We supply schools and music shops, and beginners ask us for an instrument they can play at once, alone or through an amplifier.
Please design a tongue drum box: a closed wooden box whose top is cut into tongues that sound when struck.

1. Twelve notes from the G below middle C upwards, spanning at least an octave and a half. A beginner may strike any two together without a semitone clash. Each leaves the shop within 10 cents of standard pitch (A = 440 Hz).
2. It can be heard across a classroom without an amplifier.
3. It also plays through an instrument amplifier (input 500 kΩ or more) by a 6.35 mm mono plug to IEC 60603-11, with no battery. Equal blows give levels within 6 dB of each other.
4. The drum and its two mallets fit our padded bag, 520 × 320 × 180 mm inside; the cable has its own pocket. The drum weighs at most 7 kg.
5. A hand leaning on any tongue with 250 N doesn't break it.
6. It stands on a bare table without walking, buzzing or scratching.
7. It lives in heated rooms, at 30 to 60% relative humidity, without splitting.
8. A tuner can correct any note years later without damaging the box.
9. Each mallet weighs under 40 g and reaches every note from the front edge.
10. The front carries our label, with at least 1,800 mm² for print.
11. We need 400 a year. The maker is a small woodworking shop with a three-axis router that runs stock cutters only. It can take on one small purpose-made mould, and no more special tooling than that.

# The design

**Twelve tongues in one bag**

The scale comes first. The notes G, A, B, D and E have no semitone between them, so I run that scale from G3 (196 Hz) to A5 (880 Hz): twelve notes over two octaves and a tone.

A tongue is a cantilever, and its pitch is 0.1615 h/L² × √(E/ρ). I choose quartersawn padauk (entered as rosewood), 19 mm thick, with the grain along the tongues, and select boards near 11.7 GPa and 745 kg/m³. The root isn't rigid, because it is glued to wood that yields. I estimate that this acts like another 30 mm or so of tongue, still to be tested.

Twelve tongues side by side at a 39 mm pitch would make a box about 495 mm wide across the grain. That just enters the bag, but it leaves dead board beyond every short tongue and makes each cross-grain glue line about three quarters longer. I set the tongues tip to tip instead, in six strips, three on each side of a middle rib. A long tongue faces a short one, and the top is only 280 mm wide.

Tuned by length alone, the six pairs would need strips of about 285 to 310 mm, so the roots would step in and out. I prefer eight equal slits, 318 mm long, and two straight root lines. Six cross cuts, set at 20 mm steps along the grain, give tongues from 65 to 251 mm long. Thickness does the rest. A plain 251 mm tongue would sound near 12.16 / 0.281² = 154 Hz, so a scoop 9.7 mm deep under its tip lightens it and brings it up to G3. The plain 65 mm tongue would sound above 1,300 Hz, so an arch near its root softens it down to A5. Nine tongues get scoops and three get arches.

The slits are 2.5 mm wide and the tongues 36.5 mm, so a 27 mm mallet ball can land on one alone. An oval eye, 5 mm wide, ends each slit and spreads the stress that would start a split along the grain.

**Holding the roots still**

If the tongues ended at a 19 mm end wall, the board behind each root would have less width to bear on than the 30 mm over which it gives. If I kept the root line where it is and left out any backing, 47 mm of free board would swing with every tongue and tie neighbours together. So a maple block, 47 mm wide and 80 mm high, fills the space from each end wall to the root line. It is glued to the end wall, into 3 mm housings in both long walls, and under the top.

The length follows: 2 × (159 + 47 + 19) = 450 mm. A maple divider, 15 mm thick, stands under the rib and ties it to the bottom, so that neither is left to ring freely. The blocks stop 25 mm above the bottom, which leaves a way round the divider's ends for air and wires.

The long walls are 12 mm maple. Butted against the end walls, they would offer the glue only end grain. Three half-blind dovetails per corner add long-grain flanks and stop the end walls from pulling off lengthwise. They slide together sideways, so in that direction the glue, the blocks and the top do the holding. One stock 19 mm, 8° bit cuts both the sockets and the gaps between the tails.

The outer slits run very close to the long walls, and their eyes even reach 0.5 mm over them. A 2 mm bevel on each wall's inner top edge keeps wood and squeezed-out glue away. The divider is bevelled for the same reason.

**Getting twelve notes to one plug**

With no battery, I need a source that drives the amplifier directly. A pair of piezo discs on the root blocks would be simple, but an 80 mm deep block hardly strains when a tongue rings. The tongue itself bends most near its root. Each one therefore gets a bought 20 mm disc, centred 12 mm from the root line. The scoops stop short of the discs, and a flat ramp leads into each arch to seat one.

Wired straight together, the discs would give about 0.8 V for a hard blow on D5 and 2.0 V on the strongest notes, which is 8 dB apart. So each disc carries a chip capacitor in series, standing on end so that the bending disc doesn't strain it. Notes above 1.4 V get 22 nF. With the disc's own 10 nF that passes 22 / (22 + 10) = 0.69 of the level, and 2.0 V becomes 1.4 V. The others get 1 µF, which passes 99%. Trial blows on the first drum, with 1 µF throughout, show which notes are which.

Even with 22 nF on all twelve, the discs in parallel make 12 × 6.9 = 83 nF. Into 500 kΩ the bass then falls off below 1 / (2π × 500,000 × 83 × 10⁻⁹) = 3.8 Hz, far under G3. A smaller total lifts every note alike, so it doesn't change the spread. The leads hang in slack bows so that they don't tie the tongues. They end at a bought endpin jack in the left end wall, and a 30 mm bore through the block behind it clears its washers and nut.

**A bottom that opens**

Tuning means taking wood from under the tongues. A glued bottom with hand holes would give poor reach on both sides of the divider. I use 12 mm plywood on sixteen countersunk screws, 18 mm deep in the walls and divider. Four bought rubber feet lift it 25 mm, with their screw heads 13.5 mm clear of the table.

**Making and assembling it**

The router cuts the top from both faces, each slit half from each side, so that a short, stiff cutter reaches. It also cuts the walls and the bottom. Blocks and divider are sawn from planed stock. The one mould goes to the mallet balls, in natural rubber. Each is stretched over a 9 mm maple dowel with a turned notch and locked by a drop of cyanoacrylate. A shrink sleeve covers the half of the shaft next to the ball. The label is laser-cut PET film.

The frame is glued first, then the blocks and divider, and all are sanded level before the top goes on. The box is varnished and rough-tuned while open. The jack, discs and clips follow, then the bottom and feet, and a last correction of every note.

**Checking it against the list**

1. *Notes.* Range and scale are met. Pitch is to be tested: the give at the roots is only an estimate and wood varies, so hand trimming must bring each note within 10 cents. A board of 830 kg/m³ at equal stiffness would start almost a semitone flat.
2. *Unamplified sound.* To be tested. I expect tones of the box itself near 587 and 790 Hz, close to D5 and G5, and those notes may beat. If they do on the first drum, a brace on the bottom or another thickness must move the box's tones away before release.
3. *Amplifier.* The plug fit is met, with a socket 32 mm deep for a 30.5 mm pin, and there is no battery. The 6 dB spread is to be tested: by estimate the capacitors leave 0.8 to 1.4 V, which is 20 × log(1.4 / 0.8) = 4.9 dB. Before release, the levels must measure within 6 dB.
4. *Bag and mass.* Met. The drum is 460 × 280 × 161 mm over its jack collar and feet, and the 27 mm mallets lie in the 40 mm beside it. About 3.2 kg of maple, 1.5 kg of top, 1.0 kg of bottom and some hardware make 5.9 kg.
5. *Leaning hand.* Met. The worst place is the A5 neck, 4.9 mm at its thinnest: 250 × 32 / (36.5 × 5.0² / 6) = 53 MPa, against a bending strength near 115. The longest tongue sees 250 × 247 / (34 × 19² / 6) = 30 MPa between its eyes.
6. *Table.* The feet keep steel off it, so scratching is met. Walking and buzzing are to be tested.
7. *Humidity.* To be tested, and my main worry. The roots must be fast, so the top is glued across its grain. I glue it at 6% moisture so that a dry room hardly shrinks it, but a long damp spell followed by a dry one could still split it. A drum must first come through that cycle, 60% and then 30%, unsplit. Otherwise the top has to be parted along its rib, which halves each cross-grain glue line.
8. *Retuning.* Met. The bottom unscrews, and every tongue is open from 22 mm off its root line to its tip.
9. *Mallets.* Met. Shaft 14.5 g, ball about 7 g and sleeve 2.5 g make 24 g. The back strip is 247 mm from the front edge, and the shaft reaches 320 mm.
10. *Label.* Met, with 53 × 40 = 2,120 mm². It stops at the bottom joint, so opening the box doesn't tear it.
11. *Volume and tooling.* Tooling is met: stock cutters and one small mould. Volume isn't shown yet: 400 a year is about eight drums a week, all tuned by hand, so the hours per drum must be timed on a first batch and set against the shop's.

design.py (build123d, millimetres) builds the pieces and their assembly, and ends with product, the parts list, where each made piece names the folder of its shop programs. Its other words: bodies: what moves as one, the first standing still; joins: how the copies of a body hold; joints: a tree, each at 0 in the pose drawn; cables: drawn only; order: each copy with the way it comes from, and how far; show: about six seconds of the product at work; beside: lies by the product; yearly: how many are made in a year; spec: the ratings, loads, sizes and flows of such a product.

FILE: design.py
"""Electric tongue drum: twelve notes on a dovetailed maple box, with two mallets and a cable."""
from math import asin, atan2, cos, degrees, hypot, radians, sin, tan

from build123d import *


# Box
LENGTH, WIDTH, CORNER_R = 450, 280, 8
TOP_T, WALL_H, BOTTOM_T = 19, 105, 12
SIDE_T, END_T = 12, 19  # thickness of the long walls
GLUE_LINE, GLUE_TRAP = 0.1, 2  # a bevel on each edge beside a slit takes the squeezed-out glue
BOTTOM_EDGE_R = 1.5
INNER_X, INNER_Y = LENGTH / 2 - END_T, WIDTH / 2 - SIDE_T

# Half-blind dovetails: one bit cuts the sockets and the gaps between the tails
BIT_D, BIT_ANGLE = 19, 8
TAILS, TAIL_PITCH, TAIL_L = 3, 35, 10
TAIL_ROOT = TAIL_PITCH - BIT_D
TAIL_TIP = TAIL_ROOT + 2 * TAIL_L * tan(radians(BIT_ANGLE))
TAIL_AXIS = SIDE_T - BIT_D / 2  # from the outer face to the centre of a tail's round back
TAIL_Z = [(i - (TAILS - 1) / 2) * TAIL_PITCH for i in range(TAILS)]

# Tongues: two banks of three strips, each strip parted into two facing tongues
SLIT_W, STRIP_PITCH, RIB_PITCH, TIP_R = 2.5, 39, 18, 6
ROOT_X, EYE_L, EYE_W = 159, 8, 5  # an oval eye ends each slit at the root line
TONGUE_W = STRIP_PITCH - SLIT_W
SLIT_Y = sorted(side * (RIB_PITCH / 2 + i * STRIP_PITCH) for side in (-1, 1) for i in range(4))
STRIP_Y = sorted(side * (RIB_PITCH / 2 + (i + 0.5) * STRIP_PITCH) for side in (-1, 1) for i in range(3))
CROSS_X = [-7, 33, 73, 93, 53, 13]  # front to back

# Tuning, pentatonic G3 to A5 (196 to 880 Hz) on the closed box, whose wood gives under each root; trimmed by hand at the end
SCOOP_R = 750  # a scoop under the tip lightens it and raises the note
ARCH_R, ARCH_X = 30, ROOT_X - 35  # an arch near the root softens it and lowers the note; a flat ramp leads into it
TUNING = [  # note, cut, depth: the left and the right tongue of each strip
    (("A4", "scoop", 6.6), ("G4", "scoop", 8.0)),
    (("D4", "scoop", 6.7), ("D5", "scoop", 6.5)),
    (("A3", "scoop", 8.4), ("G5", "arch", 8.2)),
    (("G3", "scoop", 9.7), ("A5", "arch", 14.1)),
    (("B3", "scoop", 6.9), ("E5", "arch", 2.0)),
    (("E4", "scoop", 3.5), ("B4", "scoop", 9.8)),
]
TONGUES = [(note, cut, depth, side, x, y)
           for x, y, pair in zip(CROSS_X, STRIP_Y, TUNING) for side, (note, cut, depth) in zip((-1, 1), pair)]

# Root blocks hold the roots still: each is glued to its end wall and into housings in both long walls
BLOCK_W, BLOCK_H, HOUSING_DEPTH = INNER_X - ROOT_X, 80, 3
BLOCK_L, HOUSING_W = 2 * (INNER_Y + HOUSING_DEPTH - GLUE_LINE), BLOCK_W + GLUE_LINE

# The divider stands in a groove in each block and ties the middle rib to the bottom, so that neither rings
DIVIDER_T, GROOVE_DEPTH = 15, 5
DIVIDER_L, GROOVE_W = 2 * (ROOT_X + GROOVE_DEPTH - GLUE_LINE), DIVIDER_T + 2 * GLUE_LINE

# The bottom unscrews for tuning
SCREW_D, SCREW_L, SCREW_HEAD, SCREW_CLEAR = 3, 30, 6, 3.5
PILOT_D, PILOT_DEPTH = 2.1, 20
SIDE_SCREW_X, END_SCREW_Y = (-135, -45, 45, 135), (-60, 60)
BOTTOM_SCREWS = ([(x, row * (INNER_Y + SIDE_T / 2)) for row in (-1, 0, 1) for x in SIDE_SCREW_X]
                 + [(side * (INNER_X + END_T / 2), y) for side in (-1, 1) for y in END_SCREW_Y])

# Feet
FOOT_D, FOOT_H, FOOT_R, DRAFT = 26, 25, 9, 1
FOOT_X, FOOT_Y = LENGTH / 2 - 23, WIDTH / 2 - 19
FOOT_WEB, FOOT_RECESS_D, FOOT_HOLE_D = 8, 9.5, 4.5  # screw recess
FOOT_SCREW_D, FOOT_SCREW_L, FOOT_PILOT_D = 4.2, 19, 3
FEET = [(i * FOOT_X, j * FOOT_Y) for i in (-1, 1) for j in (-1, 1)]
SEAM_H, SEAM_W = 0.2, 0.4  # the mould's seam round each foot and mallet head

# Endpin jack for the 6.35 mm mono plug of IEC 60603-11
PLUG_D, PLUG_L = 6.35, 30.5
JACK_Y, COLLAR_D, COLLAR_L = 72, 17, 10
BARREL_D, JACK_BORE, JACK_ROOM_D = 12, 12.3, 30
NOSE_D, JACK_L, LUG_L, LUG_OFFSET = 9, 42, 6, 3
JACK_WASHER_T, JACK_NUT_T, COLLAR_RECESS = 0.8, 2, 3.2
INNER_WASHER_T, LOCK_WASHER_T, INNER_NUT_T = 2.5, 1, 6

# Pickup: a piezo disc under each tongue, just inside the root line, where it bends most; wired in parallel
DISC_D, DISC_T, CERAMIC_D, CERAMIC_T = 20, 0.2, 14, 0.2
DISC_SEAT = 12  # from the root line to the middle of a disc, along the tongue's underside
SPOT_H, SPOTS = 1.2, {"core": (4.5, 0), "screen": (8.5, 0)}
CHIP_L, CHIP_W = 3.2, 1.6  # a chip capacitor stands on the core's spot, in series, and evens out the levels
LEAD_H = {"core": SPOT_H + CHIP_L, "screen": SPOT_H}
WIRE_D, CLIP_AXIS, BACK_CLIP_X = 1.4, 3.5, (110, 10, -90)

# Self-adhesive label, left blank
LABEL_W, LABEL_H, LABEL_T = 53, 40, 0.2

# Mallets
HEAD_D, HEAD_L = 27, 21
SHAFT_D, SHAFT_REACH = 9, 320  # from the middle of the head
SHAFT_IN, HEAD_HOLE_D = 5, 8.2  # the head is stretched on, to past its middle
SHAFT_LEAD, NOTCH_Z, NOTCH_W, NOTCH_D = 1, 4, 3, 8  # a lead-in, and a notch that the rubber closes into
SLEEVE_BORE, SLEEVE_D, SLEEVE_L = SHAFT_D - 0.05, 9.7, 160
MALLETS, MALLET_YAW = [(-170, -166), (-191, -219)], 2

# Instrument cable, coiled beside the drum
SHELL_D, SHELL_L, NECK_L, BOOT_D, BOOT_L, CABLE_D = 14, 40, 10, 8.5, 45, 6.5
STRAIGHT_PLUG_AT, ANGLE_PLUG_AT, PLUG_YAW = (-230, 190), (-240, 240), 45
COIL_AT, COIL_R, COIL_TURNS = (-410, 110), 95, 5

# Levels
WALL_Z = FOOT_H + BOTTOM_T
MID_Z = WALL_Z + WALL_H / 2
RIM_Z = WALL_Z + WALL_H
BLOCK_Z = RIM_Z - BLOCK_H
HEIGHT = RIM_Z + TOP_T
BASE = (Align.CENTER, Align.CENTER, Align.MIN)
HANG = (Align.CENTER, Align.CENTER, Align.MAX)


def ramp(depth):
    """Slope and length of the flat that runs from the root line into an arch, tangent to it."""
    run, rise = ROOT_X - ARCH_X, ARCH_R - depth
    slope = asin(ARCH_R / hypot(run, rise)) - atan2(rise, run)
    return degrees(slope), (run - ARCH_R * sin(slope)) / cos(slope)


def make_soundboard():
    """Grain along the tongues. The blank, two boards edge-glued along the middle rib, is drawn as one"""
    with BuildPart() as board:
        with BuildSketch():
            RectangleRounded(LENGTH, WIDTH, CORNER_R)
        extrude(amount=TOP_T)
        fillet(board.edges().group_by(Axis.Z)[-1], CORNER_R)
        with BuildSketch() as slits:
            with Locations([(0, y) for y in SLIT_Y]):
                Rectangle(2 * ROOT_X - EYE_L, SLIT_W)
            with Locations(list(zip(CROSS_X, STRIP_Y))):
                Rectangle(SLIT_W, STRIP_PITCH)
            fillet([v for v in slits.vertices() if abs(v.X) < ROOT_X - EYE_L], TIP_R)
            with Locations([(side * (ROOT_X - EYE_L / 2), y) for side in (-1, 1) for y in SLIT_Y]):
                SlotOverall(EYE_L, EYE_W)
        extrude(amount=TOP_T, mode=Mode.SUBTRACT)
        for _, cut, depth, side, x, y in TONGUES:
            with BuildSketch(Plane.XZ.offset(-y)):
                if cut == "arch":
                    slope, length = ramp(depth)
                    with BuildLine():
                        flat = PolarLine((side * ROOT_X, 0), length, 90 + side * (90 - slope))
                        arch = JernArc(flat @ 1, flat % 1, ARCH_R, side * (90 + slope))
                        Line(arch @ 1, flat @ 0)
                    make_face()
                else:
                    with Locations((x + side * SLIT_W / 2, depth - SCOOP_R)):
                        Circle(SCOOP_R)
                    split(bisect_by=Plane((x, 0, 0), z_dir=(side, 0, 0)))
            extrude(amount=STRIP_PITCH / 2, both=True, mode=Mode.SUBTRACT)
    return board.part


def make_long_wall():
    """The origin is the middle of the outer face."""
    with BuildPart() as wall:
        with BuildSketch(Plane((-INNER_X - TAIL_L, 0, 0), x_dir=(0, 1, 0), z_dir=(1, 0, 0))):
            with Locations([(0, z) for z in TAIL_Z]):
                SlotCenterToCenter(2 * TAIL_AXIS, TAIL_TIP)
        extrude(amount=TAIL_L, taper=BIT_ANGLE)
        split(bisect_by=Plane.XZ, keep=Keep.BOTTOM)
        mirror(about=Plane.YZ)
        Box(2 * INNER_X, SIDE_T, WALL_H, align=(Align.CENTER, Align.MIN, Align.CENTER))
        chamfer(wall.edges().filter_by(Axis.X).group_by(Axis.Z)[-1].sort_by(Axis.Y)[-1], GLUE_TRAP)
        with Locations([(side * (INNER_X - HOUSING_W / 2), SIDE_T, 0) for side in (-1, 1)]):
            Box(HOUSING_W, 2 * HOUSING_DEPTH, WALL_H, mode=Mode.SUBTRACT)
        with Locations([(x, SIDE_T / 2, -WALL_H / 2) for x in SIDE_SCREW_X]):
            Cylinder(PILOT_D / 2, PILOT_DEPTH, align=BASE, mode=Mode.SUBTRACT)
    return wall.part


def make_end_wall():
    """The origin is the middle of the inner face."""
    with BuildPart() as wall:
        Box(END_T, WIDTH, WALL_H, align=(Align.MIN, Align.CENTER, Align.CENTER))
        fillet(wall.edges().filter_by(Axis.Z).group_by(Axis.X)[-1], CORNER_R)
        with BuildSketch(Plane((TAIL_L, 0, 0), x_dir=(0, -1, 0), z_dir=(-1, 0, 0))):
            with Locations([(side * WIDTH / 2, z) for side in (-1, 1) for z in TAIL_Z]):
                SlotCenterToCenter(2 * TAIL_AXIS, BIT_D)
        extrude(amount=TAIL_L, taper=BIT_ANGLE, mode=Mode.SUBTRACT)
        with Locations([(END_T / 2, y, -WALL_H / 2) for y in END_SCREW_Y]):
            Cylinder(PILOT_D / 2, PILOT_DEPTH, align=BASE, mode=Mode.SUBTRACT)
    return wall.part


def make_jack_wall():
    with BuildPart() as wall:
        add(make_end_wall())
        with Locations(Plane.YZ * Pos(-JACK_Y, 0)):
            Hole(JACK_BORE / 2)
    return wall.part


def make_root_block():
    """The origin is the middle of the top edge that meets the end wall."""
    with BuildPart() as block:
        Box(BLOCK_W, BLOCK_L, BLOCK_H, align=(Align.MAX, Align.CENTER, Align.MAX))
        with Locations((-BLOCK_W, 0, 0)):
            Box(2 * GROOVE_DEPTH, GROOVE_W, BLOCK_H, align=HANG, mode=Mode.SUBTRACT)
    return block.part


def make_jack_block():
    """The root block behind the jack, bored to clear its inner washer and nut."""
    with BuildPart() as block:
        add(make_root_block())
        with Locations(Plane.YZ * Pos(-JACK_Y, -WALL_H / 2)):
            Hole(JACK_ROOM_D / 2)
    return block.part


def make_divider():
    with BuildPart() as divider:
        Box(DIVIDER_L, DIVIDER_T, WALL_H, align=BASE)
        chamfer(divider.edges().filter_by(Axis.X).group_by(Axis.Z)[-1], GLUE_TRAP)
        with Locations([(x, 0) for x in SIDE_SCREW_X]):
            Cylinder(PILOT_D / 2, PILOT_DEPTH, align=BASE, mode=Mode.SUBTRACT)
    return divider.part


def make_bottom():
    with BuildPart() as bottom:
        with BuildSketch():
            RectangleRounded(LENGTH, WIDTH, CORNER_R)
        extrude(amount=BOTTOM_T)
        fillet(bottom.edges().group_by(Axis.Z)[0], BOTTOM_EDGE_R)
        with Locations([Location(at, (180, 0, 0)) for at in BOTTOM_SCREWS]):
            CounterSinkHole(SCREW_CLEAR / 2, SCREW_HEAD / 2, counter_sink_angle=90)
        with Locations(FEET):
            Hole(FOOT_PILOT_D / 2)
    return bottom.part


def make_mallet_head():
    with BuildPart() as head:
        with BuildSketch(Plane.XZ):
            Ellipse(HEAD_D / 2 - SEAM_H, HEAD_L / 2)
            Rectangle(HEAD_D, SEAM_W)
            split(bisect_by=Plane.YZ)
        revolve(axis=Axis.Z)
        with Locations((0, 0, -SHAFT_IN)):
            Cylinder(HEAD_HOLE_D / 2, HEAD_L, align=BASE, mode=Mode.SUBTRACT)
    return head.part


def make_mallet_shaft():
    with BuildPart() as shaft:
        Cylinder(SHAFT_D / 2, SHAFT_IN + SHAFT_REACH, align=BASE)
        chamfer(shaft.edges().sort_by(Axis.Z)[0], SHAFT_LEAD)
        with BuildSketch(Plane.XZ):
            with Locations((NOTCH_D / 2, NOTCH_Z)):
                Rectangle(SHAFT_D, NOTCH_W, align=Align.MIN)
        revolve(axis=Axis.Z, mode=Mode.SUBTRACT)
    return shaft.part


def make_label():
    with BuildPart() as label:
        Box(LABEL_W, LABEL_H, LABEL_T, align=Align.MIN)
    return label.part


# Bought parts

def make_turned(*outline):
    """A round part from its (radius, z) outline."""
    with BuildPart() as part:
        with BuildSketch(Plane.XZ):
            Polygon(*outline, align=None)
        revolve(axis=Axis.Z)
    return part.part


def make_ring(outside, bore, height):
    with BuildPart() as ring:
        Cylinder(outside / 2, height, align=BASE)
        Hole(bore / 2)
    return ring.part


def make_mallet_sleeve():
    """Shrink tube, as it is once shrunk."""
    return make_ring(SLEEVE_D, SLEEVE_BORE, SLEEVE_L)


def make_nut(flats, bore, height):
    with BuildPart() as nut:
        with BuildSketch():
            RegularPolygon(flats / 2, 6, major_radius=False)
            Circle(bore / 2, mode=Mode.SUBTRACT)
        extrude(amount=height)
    return nut.part


def make_wood_screw():
    r = SCREW_D / 2
    return make_turned((0, 0), (0, -SCREW_L), (r, 3.6 - SCREW_L), (r, r - SCREW_HEAD / 2), (SCREW_HEAD / 2, 0))


def make_foot_screw():
    r = FOOT_SCREW_D / 2
    return make_turned((0, 3.5), (0, -FOOT_SCREW_L), (0.4, -FOOT_SCREW_L), (r, 3.4 - FOOT_SCREW_L),
                       (r, 0), (4, 0), (4, 2), (2.6, 3.5))


def make_foot():
    """A screw-on bumper; the screw comes up tight on a steel bush moulded into its web, which is drawn as one with it"""
    r, taper = FOOT_D / 2 - SEAM_H, (FOOT_H - FOOT_R) * tan(radians(DRAFT))
    with BuildPart() as foot:
        with BuildSketch(Plane.XZ):
            with BuildLine():
                Polyline((r - FOOT_R, 0), (0, 0), (0, FOOT_H), (r - taper, FOOT_H), (r, FOOT_R))
                RadiusArc((r, FOOT_R), (r - FOOT_R, 0), FOOT_R)
            make_face()
        revolve(axis=Axis.Z)
        with Locations((0, 0, FOOT_R)):
            Cylinder(FOOT_D / 2, SEAM_W)
        with Locations(Rot(180, 0, 0)):
            CounterBoreHole(FOOT_HOLE_D / 2, FOOT_RECESS_D / 2, FOOT_H - FOOT_WEB)
    return foot.part


def make_jack():
    """Threaded barrel and nose, socket, tip lug and sleeve lug; z = 0 is the wall's outer face."""
    with BuildPart() as jack:
        Cylinder(NOSE_D / 2, 2 * COLLAR_L)
        with Locations((0, 0, -1)):
            Cylinder(BARREL_D / 2, JACK_L - 1, align=HANG)
        with Locations((0, 0, COLLAR_L)):
            Hole((PLUG_D + 0.05) / 2, PLUG_L + 1.5)
        with Locations([(side * LUG_OFFSET, 0, -JACK_L) for side in (-1, 1)]):
            Box(0.6, 3, LUG_L, align=HANG)
    return jack.part


def make_jack_collar():
    """The strap button: its skirt hides the outer nut and washer."""
    r = COLLAR_D / 2
    with BuildPart() as collar:
        with BuildSketch(Plane.XZ) as section:
            Polygon((r - 0.8, 0), (r, 0), (r, 4.5), (r - 2, 5.5), (r - 2, 7.5), (r, 8), (r, 9), (r - 3, COLLAR_L),
                    (NOSE_D / 2, COLLAR_L), (NOSE_D / 2, COLLAR_RECESS), (r - 0.8, COLLAR_RECESS), align=None)
            fillet([v for v in section.vertices() if v.X > r - 2.5 and v.Y > 4], 0.5)
        revolve(axis=Axis.Z)
    return collar.part


def make_piezo_disc():
    """Brass plate and ceramic, each with its solder spot; the chip capacitor soldered to the ceramic's is drawn as one with it"""
    with BuildPart() as disc:
        Cylinder(DISC_D / 2, DISC_T, align=BASE)
        Cylinder(CERAMIC_D / 2, DISC_T + CERAMIC_T, align=BASE)
        with Locations(*SPOTS.values()):
            Cylinder(1.2, SPOT_H, align=BASE)
        with Locations((*SPOTS["core"], SPOT_H)):
            Box(CHIP_W, CHIP_W, CHIP_L, align=BASE)
    return disc.part


def make_cable_clip():
    """On a self-adhesive base; the lead runs along x."""
    with BuildPart() as clip:
        Box(13, 13, 1.5, align=BASE)
        Box(6, 6, CLIP_AXIS + 3, align=BASE)
        with Locations(Plane.YZ * Pos(0, CLIP_AXIS)):
            Hole(WIRE_D + 0.1)
    return clip.part


def make_plug_pin():
    r = PLUG_D / 2
    return make_turned((0, 0), (r, 0), (r, 23), (2.2, 24.5), (2.2, 25.5), (3, 27.5), (1, PLUG_L), (0, PLUG_L))


def make_straight_shell():
    r = SHELL_D / 2
    return make_turned((0, 0), (0, -SHELL_L), (r - 2, -SHELL_L), (r, 4 - SHELL_L), (r, -26), (r - 1, -25),
                       (r, -24), (r, -5), (r - 1, -4), (r - 1, 0))


def make_angle_shell():
    with BuildPart() as shell:
        with Locations((0, 0, SHELL_D / 2)):
            Box(SHELL_D, SHELL_D, SHELL_L + SHELL_D / 2, align=HANG)
        fillet(shell.edges(), 2)
        Cylinder(SHELL_D / 2 - 1, SHELL_D / 2 + NECK_L, rotation=(-90, 0, 0), align=BASE)
    return shell.part


def make_plug_boot():
    r = BOOT_D / 2
    return make_turned((0, 0), (0, -BOOT_L), (r, -BOOT_L), (r, -8), (r + 1, -8), (r + 1, 0))


def seat(cut, depth, side, y):
    """A disc's place under a tongue, on the ramp if it has one; the solder spots lie toward the root."""
    slope = ramp(depth)[0] if cut == "arch" else 0
    return Pos(side * ROOT_X, y, RIM_Z) * Rot(0, 0, 90 - side * 90) * Rot(0, slope, 0) * Pos(-DISC_SEAT, 0) * FLIP


def block_clips(side):
    """The lead goes down the block's face, round the divider's end, up again, and down from the last tongue."""
    down, up, last = (Location(Plane((side * ROOT_X, STRIP_Y[i], RIM_Z - BLOCK_H / 2), x_dir=(0, 0, way), z_dir=(-side, 0, 0)))
                      for i, way in ((2, -1), (3, 1), (5, -1)))
    return [down, Location(Plane((side * (ROOT_X + BLOCK_W / 2), 0, BLOCK_Z), x_dir=(0, 1, 0), z_dir=(0, 0, -1))), up, last]


# Places
FLIP = Rot(180, 0, 0)
ENDS = [Rot(0, 0, turn) * Pos(INNER_X, 0, MID_Z) for turn in (180, 0)]
JACK = Pos(-LENGTH / 2, JACK_Y, MID_Z) * Rot(0, -90, 0)
DISCS = [seat(cut, depth, side, y) for _, cut, depth, side, _, y in TONGUES]
BACK_CLIPS = [Location(Plane((x, INNER_Y, BLOCK_Z - CLIP_AXIS), x_dir=(-1, 0, 0), z_dir=(0, -1, 0))) for x in BACK_CLIP_X]
CLIPS = block_clips(-1) + block_clips(1) + BACK_CLIPS
MALLET_DIP = degrees(asin((HEAD_D - SHAFT_D) / 2 / SHAFT_REACH))
STICKS = [Pos(x, y, HEAD_D / 2) * Rot(0, 0, MALLET_YAW) * Rot(0, 90 + MALLET_DIP, 0) for x, y in MALLETS]
PLUGS = [Pos(x, y, SHELL_D / 2) * Rot(0, 0, PLUG_YAW) * Rot(0, 90, 0) for x, y in (STRAIGHT_PLUG_AT, ANGLE_PLUG_AT)]
PINS = [PLUGS[0], PLUGS[1] * Rot(-90, 0, 0) * Pos(0, 0, SHELL_D / 2 + NECK_L)]

if __name__ == "__main__":
    long_wall, screw, foot, foot_screw = make_long_wall(), make_wood_screw(), make_foot(), make_foot_screw()
    head, shaft, sleeve = make_mallet_head(), make_mallet_shaft(), make_mallet_sleeve()
    disc, clip = make_piezo_disc(), make_cable_clip()
    pin, boot = make_plug_pin(), make_plug_boot()
    assembly = Compound(children=[
        Pos(0, 0, RIM_Z) * make_soundboard(),  # Soundboard-1
        *[Rot(0, 0, turn) * Pos(0, -WIDTH / 2, MID_Z) * long_wall for turn in (0, 180)],  # Long wall
        ENDS[0] * make_jack_wall(),  # Jack wall-1
        ENDS[1] * make_end_wall(),  # End wall-1
        ENDS[0] * Pos(0, 0, WALL_H / 2) * make_jack_block(),  # Jack block-1
        ENDS[1] * Pos(0, 0, WALL_H / 2) * make_root_block(),  # Root block-1
        Pos(0, 0, WALL_Z) * make_divider(),  # Divider-1
        Pos(0, 0, FOOT_H) * make_bottom(),  # Bottom-1
        *[Pos(x, y, FOOT_H) * FLIP * screw for x, y in BOTTOM_SCREWS],  # Bottom screw
        *[Pos(x, y, 0) * foot for x, y in FEET],  # Foot
        *[Pos(x, y, FOOT_H - FOOT_WEB) * FLIP * foot_screw for x, y in FEET],  # Foot screw
        JACK * make_jack(),  # Jack-1
        JACK * Pos(0, 0, -END_T) * FLIP * make_ring(24, 13, INNER_WASHER_T),  # Inner washer-1
        JACK * Pos(0, 0, -END_T - INNER_WASHER_T) * FLIP * make_ring(20.5, 13, LOCK_WASHER_T),  # Lock washer-1
        JACK * Pos(0, 0, -END_T - INNER_WASHER_T - LOCK_WASHER_T) * FLIP * make_nut(18, BARREL_D, INNER_NUT_T),  # Inner nut-1
        JACK * make_ring(15, NOSE_D + 0.2, JACK_WASHER_T),  # Outer washer-1
        JACK * Pos(0, 0, JACK_WASHER_T) * make_nut(12, NOSE_D, JACK_NUT_T),  # Outer nut-1
        JACK * make_jack_collar(),  # Jack collar-1
        *[place * disc for place in DISCS],  # Piezo disc
        *[place * clip for place in CLIPS],  # Cable clip
        Pos(-INNER_X, -WIDTH / 2, WALL_Z) * Rot(90, 0, 0) * make_label(),  # Label-1
        *[stick * head for stick in STICKS],  # Mallet head
        *[stick * Pos(0, 0, -SHAFT_IN) * shaft for stick in STICKS],  # Mallet shaft
        *[stick * Pos(0, 0, HEAD_L / 2 - 0.5) * sleeve for stick in STICKS],  # Mallet sleeve
        PLUGS[0] * make_straight_shell(),  # Straight plug-1
        PLUGS[1] * make_angle_shell(),  # Angle plug-1
        *[place * pin for place in PINS],  # Plug pin
        *[plug * Pos(0, 0, -SHELL_L) * boot for plug in PLUGS],  # Plug boot
    ])


def copies(name, count):
    return [f"{name}-{i + 1}" for i in range(count)]


def at(place, x, y, z):
    return list((place * Pos(x, y, z)).position)


def put(names, way, travel):
    return {"put": names, "from": way, "travel": travel}


def thread(male, d, pitch, start, end):
    return {"male": male, "d": d, "pitch": pitch, "from": [0, 0, start], "to": [0, 0, end]}

def leads(side, wire):
    """One conductor at one end: from disc to disc in slack bows, then to the jack, core to tip lug and screen to sleeve lug."""
    lay = 1 if wire == "core" else -1
    spots = [at(disc, *SPOTS[wire], LEAD_H[wire]) for disc in DISCS if side * disc.position.X > 0]
    down, under, up, last, *back = [(at(clip, 0, lay * WIRE_D / 2, CLIP_AXIS), list(clip.x_axis.direction))
                                    for clip in block_clips(side) + BACK_CLIPS]
    out, home = (([side * ROOT_X, clip[0][1], BLOCK_Z - CLIP_AXIS], [way * side, 0, 0]) for clip, way in ((down, 1), (up, -1)))
    runs = [[(spots[i], [0, 1, -1]), (spots[i + 1], [0, 1, 1])] for i in (0, 1, 3, 4)]
    runs.append([(spots[2], DOWN), down, out, under, home, up, (spots[3], UP)])
    if side < 0:  # a slack loop up to the jack's room
        back = [([20 - ROOT_X, JACK_Y + lay * WIRE_D / 2, (BLOCK_Z + MID_Z) / 2], UP)]
    runs.append([(spots[5], DOWN), last, *back, (at(JACK, lay * LUG_OFFSET, 0, -END_T - BLOCK_W), LEFT),
                 (at(JACK, lay * LUG_OFFSET, 0, -JACK_L - LUG_L), LEFT)])
    return [{"d": WIRE_D, "finish": "white plastic" if lay > 0 else "black plastic", "through": [["drum", *p] for p in run]}
            for run in runs]


def stroke(number, target):
    """A hand lifts the mallet and swings it over, head down on to the tongue at target."""
    (x, y), (u, v) = MALLETS[number - 1], target
    across = Vector(y - v, u - x).normalized()
    return {"name": f"stroke {number}", "type": "turn-slide", "on": "drum", "moves": f"mallet {number}",
            "at": [(x + u) / 2, (y + v) / 2, HEAD_D / 2], "axis": UP, "about": list(across),
            "range": {"slide": [0, HEIGHT], "turn": [0, 180]}, "after": {f"stroke {number}.slide": HEIGHT},
            "loose": True, "holds_by": "hand"}


def coil():
    """The instrument cable: from the angle plug round a flat coil, and out over it to the straight plug."""
    (x, y), way = COIL_AT, Vector(1, 0).rotate(Axis.Z, PLUG_YAW)
    points = [(at(PLUGS[1], 0, 0, -SHELL_L - BOOT_L), list(-way))]
    for i in range(4 * COIL_TURNS):
        a, r = radians(-90 * i), COIL_R - i * CABLE_D / 4
        points.append(([x + r * cos(a), y + r * sin(a), CABLE_D / 2], [sin(a), -cos(a), 0]))
    points += [([x + COIL_R * 0.75, y + CABLE_D, 1.5 * CABLE_D], [1, -0.4, 0]), (at(PLUGS[0], 0, 0, -SHELL_L - BOOT_L), list(way))]
    return [["drum", *point] for point in points]


UP, DOWN, LEFT, RIGHT, FRONT, BACK = [0, 0, 1], [0, 0, -1], [-1, 0, 0], [1, 0, 0], [0, -1, 0], [0, 1, 0]
WALLS = ["Long wall-1", "Long wall-2", "Jack wall-1", "End wall-1"]
BLOCKS = ["Jack block-1", "Root block-1"]
CLIP_NAMES = copies("Cable clip", len(CLIPS))
MALLET_PARTS = [[f"Mallet {part}-{i}" for part in ("shaft", "sleeve", "head")] for i in (1, 2)]
PLUG_PARTS = [["Straight plug-1", "Plug pin-1", "Plug boot-1"], ["Angle plug-1", "Plug pin-2", "Plug boot-2"]]
CABLE = "instrument cable 3 m, straight and angled 6.35 mm mono plugs"
HEADWARD = list(Vector(-1, 0).rotate(Axis.Y, MALLET_DIP).rotate(Axis.Z, MALLET_YAW))

product = {
    "name": "Electric tongue drum, 12 notes",
    "yearly": 400,
    "pieces": {
        "Soundboard": {"folder": "soundboard", "material": "rosewood", "finish": "#b4543e mahogany"},
        "Long wall": {"folder": "long_wall", "material": "maple", "finish": "maple"},
        "End wall": {"folder": "end_wall", "material": "maple", "finish": "maple"},
        "Jack wall": {"folder": "jack_wall", "material": "maple", "finish": "maple"},
        "Root block": {"folder": "root_block", "material": "maple", "finish": "maple"},
        "Jack block": {"folder": "jack_block", "material": "maple", "finish": "maple"},
        "Divider": {"folder": "divider", "material": "maple", "finish": "maple"},
        "Bottom": {"folder": "bottom", "material": "plywood", "finish": "plywood"},
        "Mallet head": {"folder": "mallet_head", "material": "rubber NR", "finish": "black rubber"},
        "Mallet shaft": {"folder": "mallet_shaft", "material": "maple", "finish": "maple"},
        "Label": {"folder": "label", "material": "PET", "finish": "#f2cd55 plastic"},
        "Foot": {"bought": f"screw-on rubber bumper {FOOT_D} x {FOOT_H} with steel bush", "material": "rubber NR",
                 "finish": "black rubber", "grams": 13},
        "Mallet sleeve": {"bought": f"heat-shrink sleeve 12.7 to 6.4, {SLEEVE_L} long when shrunk", "material": "PVC",
                          "finish": "black plastic", "grams": 2.5},
        "Bottom screw": {"bought": f"WOOD {SCREW_D}x{SCREW_L}"},
        "Foot screw": {"bought": f"TAPPING {FOOT_SCREW_D}x{FOOT_SCREW_L}"},
        "Jack": {"bought": "endpin jack 6.35 mm mono", "material": "brass C360", "finish": "nickel", "grams": 20,
                 "threads": [thread(True, BARREL_D, 1, -1, -JACK_L), thread(True, NOSE_D, 0.75, COLLAR_L, -1)]},
        "Inner washer": {"bought": "ISO7089 M12"},
        "Inner nut": {"bought": "jack nut M12 x 1", "material": "brass C360", "finish": "nickel", "grams": 8,
                      "threads": [thread(False, BARREL_D, 1, 0, INNER_NUT_T)]},
        "Lock washer": {"bought": "toothed lock washer DIN 6797 A13", "material": "spring steel", "finish": "zinc steel", "grams": 1},
        "Outer washer": {"bought": "jack washer 9 x 15", "material": "brass C260", "finish": "nickel", "grams": 1},
        "Outer nut": {"bought": "jack nut M9 x 0.75", "material": "brass C360", "finish": "nickel", "grams": 1,
                      "threads": [thread(False, NOSE_D, 0.75, 0, JACK_NUT_T)]},
        "Jack collar": {"bought": "endpin strap button M9 x 0.75", "material": "brass C360", "finish": "nickel", "grams": 8,
                        "threads": [thread(False, NOSE_D, 0.75, COLLAR_RECESS, COLLAR_L)]},
        # 22 nF on the louder notes, 1000 nF on the others
        "Piezo disc": {"bought": f"piezo pickup disc {DISC_D} mm 10 nF, with chip capacitor 1206 of 22 or 1000 nF soldered on",
                       "material": "brass C260", "finish": "brass", "grams": 0.84},
        "Cable clip": {"bought": "self-adhesive cable clip 13 x 13 for 3 mm cable", "material": "PA6", "finish": "white plastic", "grams": 0.5},
        "Straight plug": {"bought": CABLE, "material": "zinc", "finish": "nickel", "grams": 20},
        "Angle plug": {"bought": CABLE, "material": "zinc", "finish": "nickel", "grams": 25},
        "Plug pin": {"bought": CABLE, "material": "brass C360", "finish": "gold", "grams": 6},
        "Plug boot": {"bought": CABLE, "material": "PVC", "finish": "black plastic", "grams": 3},
    },
    "bodies": {"drum": [], "mallet 1": MALLET_PARTS[0], "mallet 2": MALLET_PARTS[1]},
    "joints": [stroke(1, (40, STRIP_Y[2])), stroke(2, (35, STRIP_Y[5]))],
    "show": [
        {"move": {"stroke 1.slide": HEIGHT, "stroke 2.slide": HEIGHT}, "seconds": 1},
        {"move": {"stroke 1.turn": 160, "stroke 2.turn": 160}, "seconds": 1.2},
        *[{"move": {f"stroke {n}.turn": turn}, "seconds": 0.22} for n in (1, 2) * 3 for turn in (180, 160)],
        {"move": {"stroke 1.turn": 0, "stroke 2.turn": 0}, "seconds": 1},
        {"move": {"stroke 1.slide": 0, "stroke 2.slide": 0}, "seconds": 0.6},
    ],
    "joins": [
        *[[side, end, "glue"] for side in WALLS[:2] for end in WALLS[2:]],
        # The roots must be fast, so the top is glued across its grain: quartersawn, and dried to 6% so that a dry room hardly shrinks it
        *[["Soundboard-1", under, "glue"] for under in WALLS + BLOCKS + ["Divider-1"]],
        *[[block, piece, "glue"] for block, end in zip(BLOCKS, WALLS[2:]) for piece in (end, *WALLS[:2], "Divider-1")],
        *[[disc, "Soundboard-1", "glue"] for disc in copies("Piezo disc", len(DISCS))],
        *[[clip, (BLOCKS + ["Long wall-2"])[i // 4], "glue"] for i, clip in enumerate(CLIP_NAMES)],
        ["Label-1", "Long wall-1", "glue"],
        # The stretched rubber grips the shaft and its notch; a drop of cyanoacrylate locks it
        *[[head, shaft, "glue"] for shaft, _, head in MALLET_PARTS],
        *[[sleeve, shaft, "press"] for shaft, sleeve, _ in MALLET_PARTS],
    ],
    # One shielded lead links the six discs of each end, soldered at each; its core and screen are drawn side by side
    "cables": [*[run for side in (-1, 1) for wire in SPOTS for run in leads(side, wire)],
               {"d": CABLE_D, "finish": "#26355e plastic", "through": coil()}],
    # A hard blow is about 100 N; the loads are a hand leaning on the longest and on the thinnest tongue
    "spec": {"size": [None, None, HEIGHT], "grams": 6000,
             "loads": [{"on": "Soundboard-1", "newtons": 250, "way": DOWN, "at": [x, y, HEIGHT]}
                       for x, y in ((CROSS_X[3] - TIP_R, STRIP_Y[3]), (CROSS_X[3] + TIP_R, STRIP_Y[3]))]},
    "beside": sum(MALLET_PARTS + PLUG_PARTS, []),
    "order": [
        {"group": "box", "steps": [
            {"put": ["Long wall-1"]},
            put(WALLS[2:], BACK, 30),
            put(["Long wall-2"], BACK, 30),
            put(BLOCKS, UP, 100),
            put(["Divider-1"], UP, 120),  # the rim, the blocks and the divider are then sanded level as one
            put(["Soundboard-1"], UP, 40),  # the box is then varnished, and tuned through its open bottom
            {"group": "jack", "steps": [{"put": ["Jack-1"]},
                                        *[put([name], LEFT, 50) for name in ("Inner nut-1", "Lock washer-1", "Inner washer-1")]]},
            put(["@jack"], RIGHT, 90),
            put(["Outer washer-1"], LEFT, 20), put(["Outer nut-1"], LEFT, 20), put(["Jack collar-1"], LEFT, 20),
            put(copies("Piezo disc", len(DISCS)), DOWN, 120),
            *[{"put": names, "path": [[way, 0, -1], [0, 0, -90]]} for names, way in ((CLIP_NAMES[:4], 10), (CLIP_NAMES[4:8], -10))],
            put(CLIP_NAMES[8:], FRONT, 30),
            put(["Bottom-1"], DOWN, 40), put(copies("Bottom screw", len(BOTTOM_SCREWS)), DOWN, 40),
            *[put(copies(name, len(FEET)), DOWN, 40) for name in ("Foot", "Foot screw")],
            put(["Label-1"], FRONT, 20)]},
        {"put": ["@box"]},
        *[step for i, (shaft, sleeve, head) in enumerate(MALLET_PARTS, 1) for step in (
            {"group": f"mallet {i}", "steps": [{"put": [shaft]}, put([sleeve], HEADWARD, 200), put([head], HEADWARD, 30)]},
            put([f"@mallet {i}"], FRONT, 60))],
        *[put(parts, UP, 200) for parts in PLUG_PARTS],
    ],
}
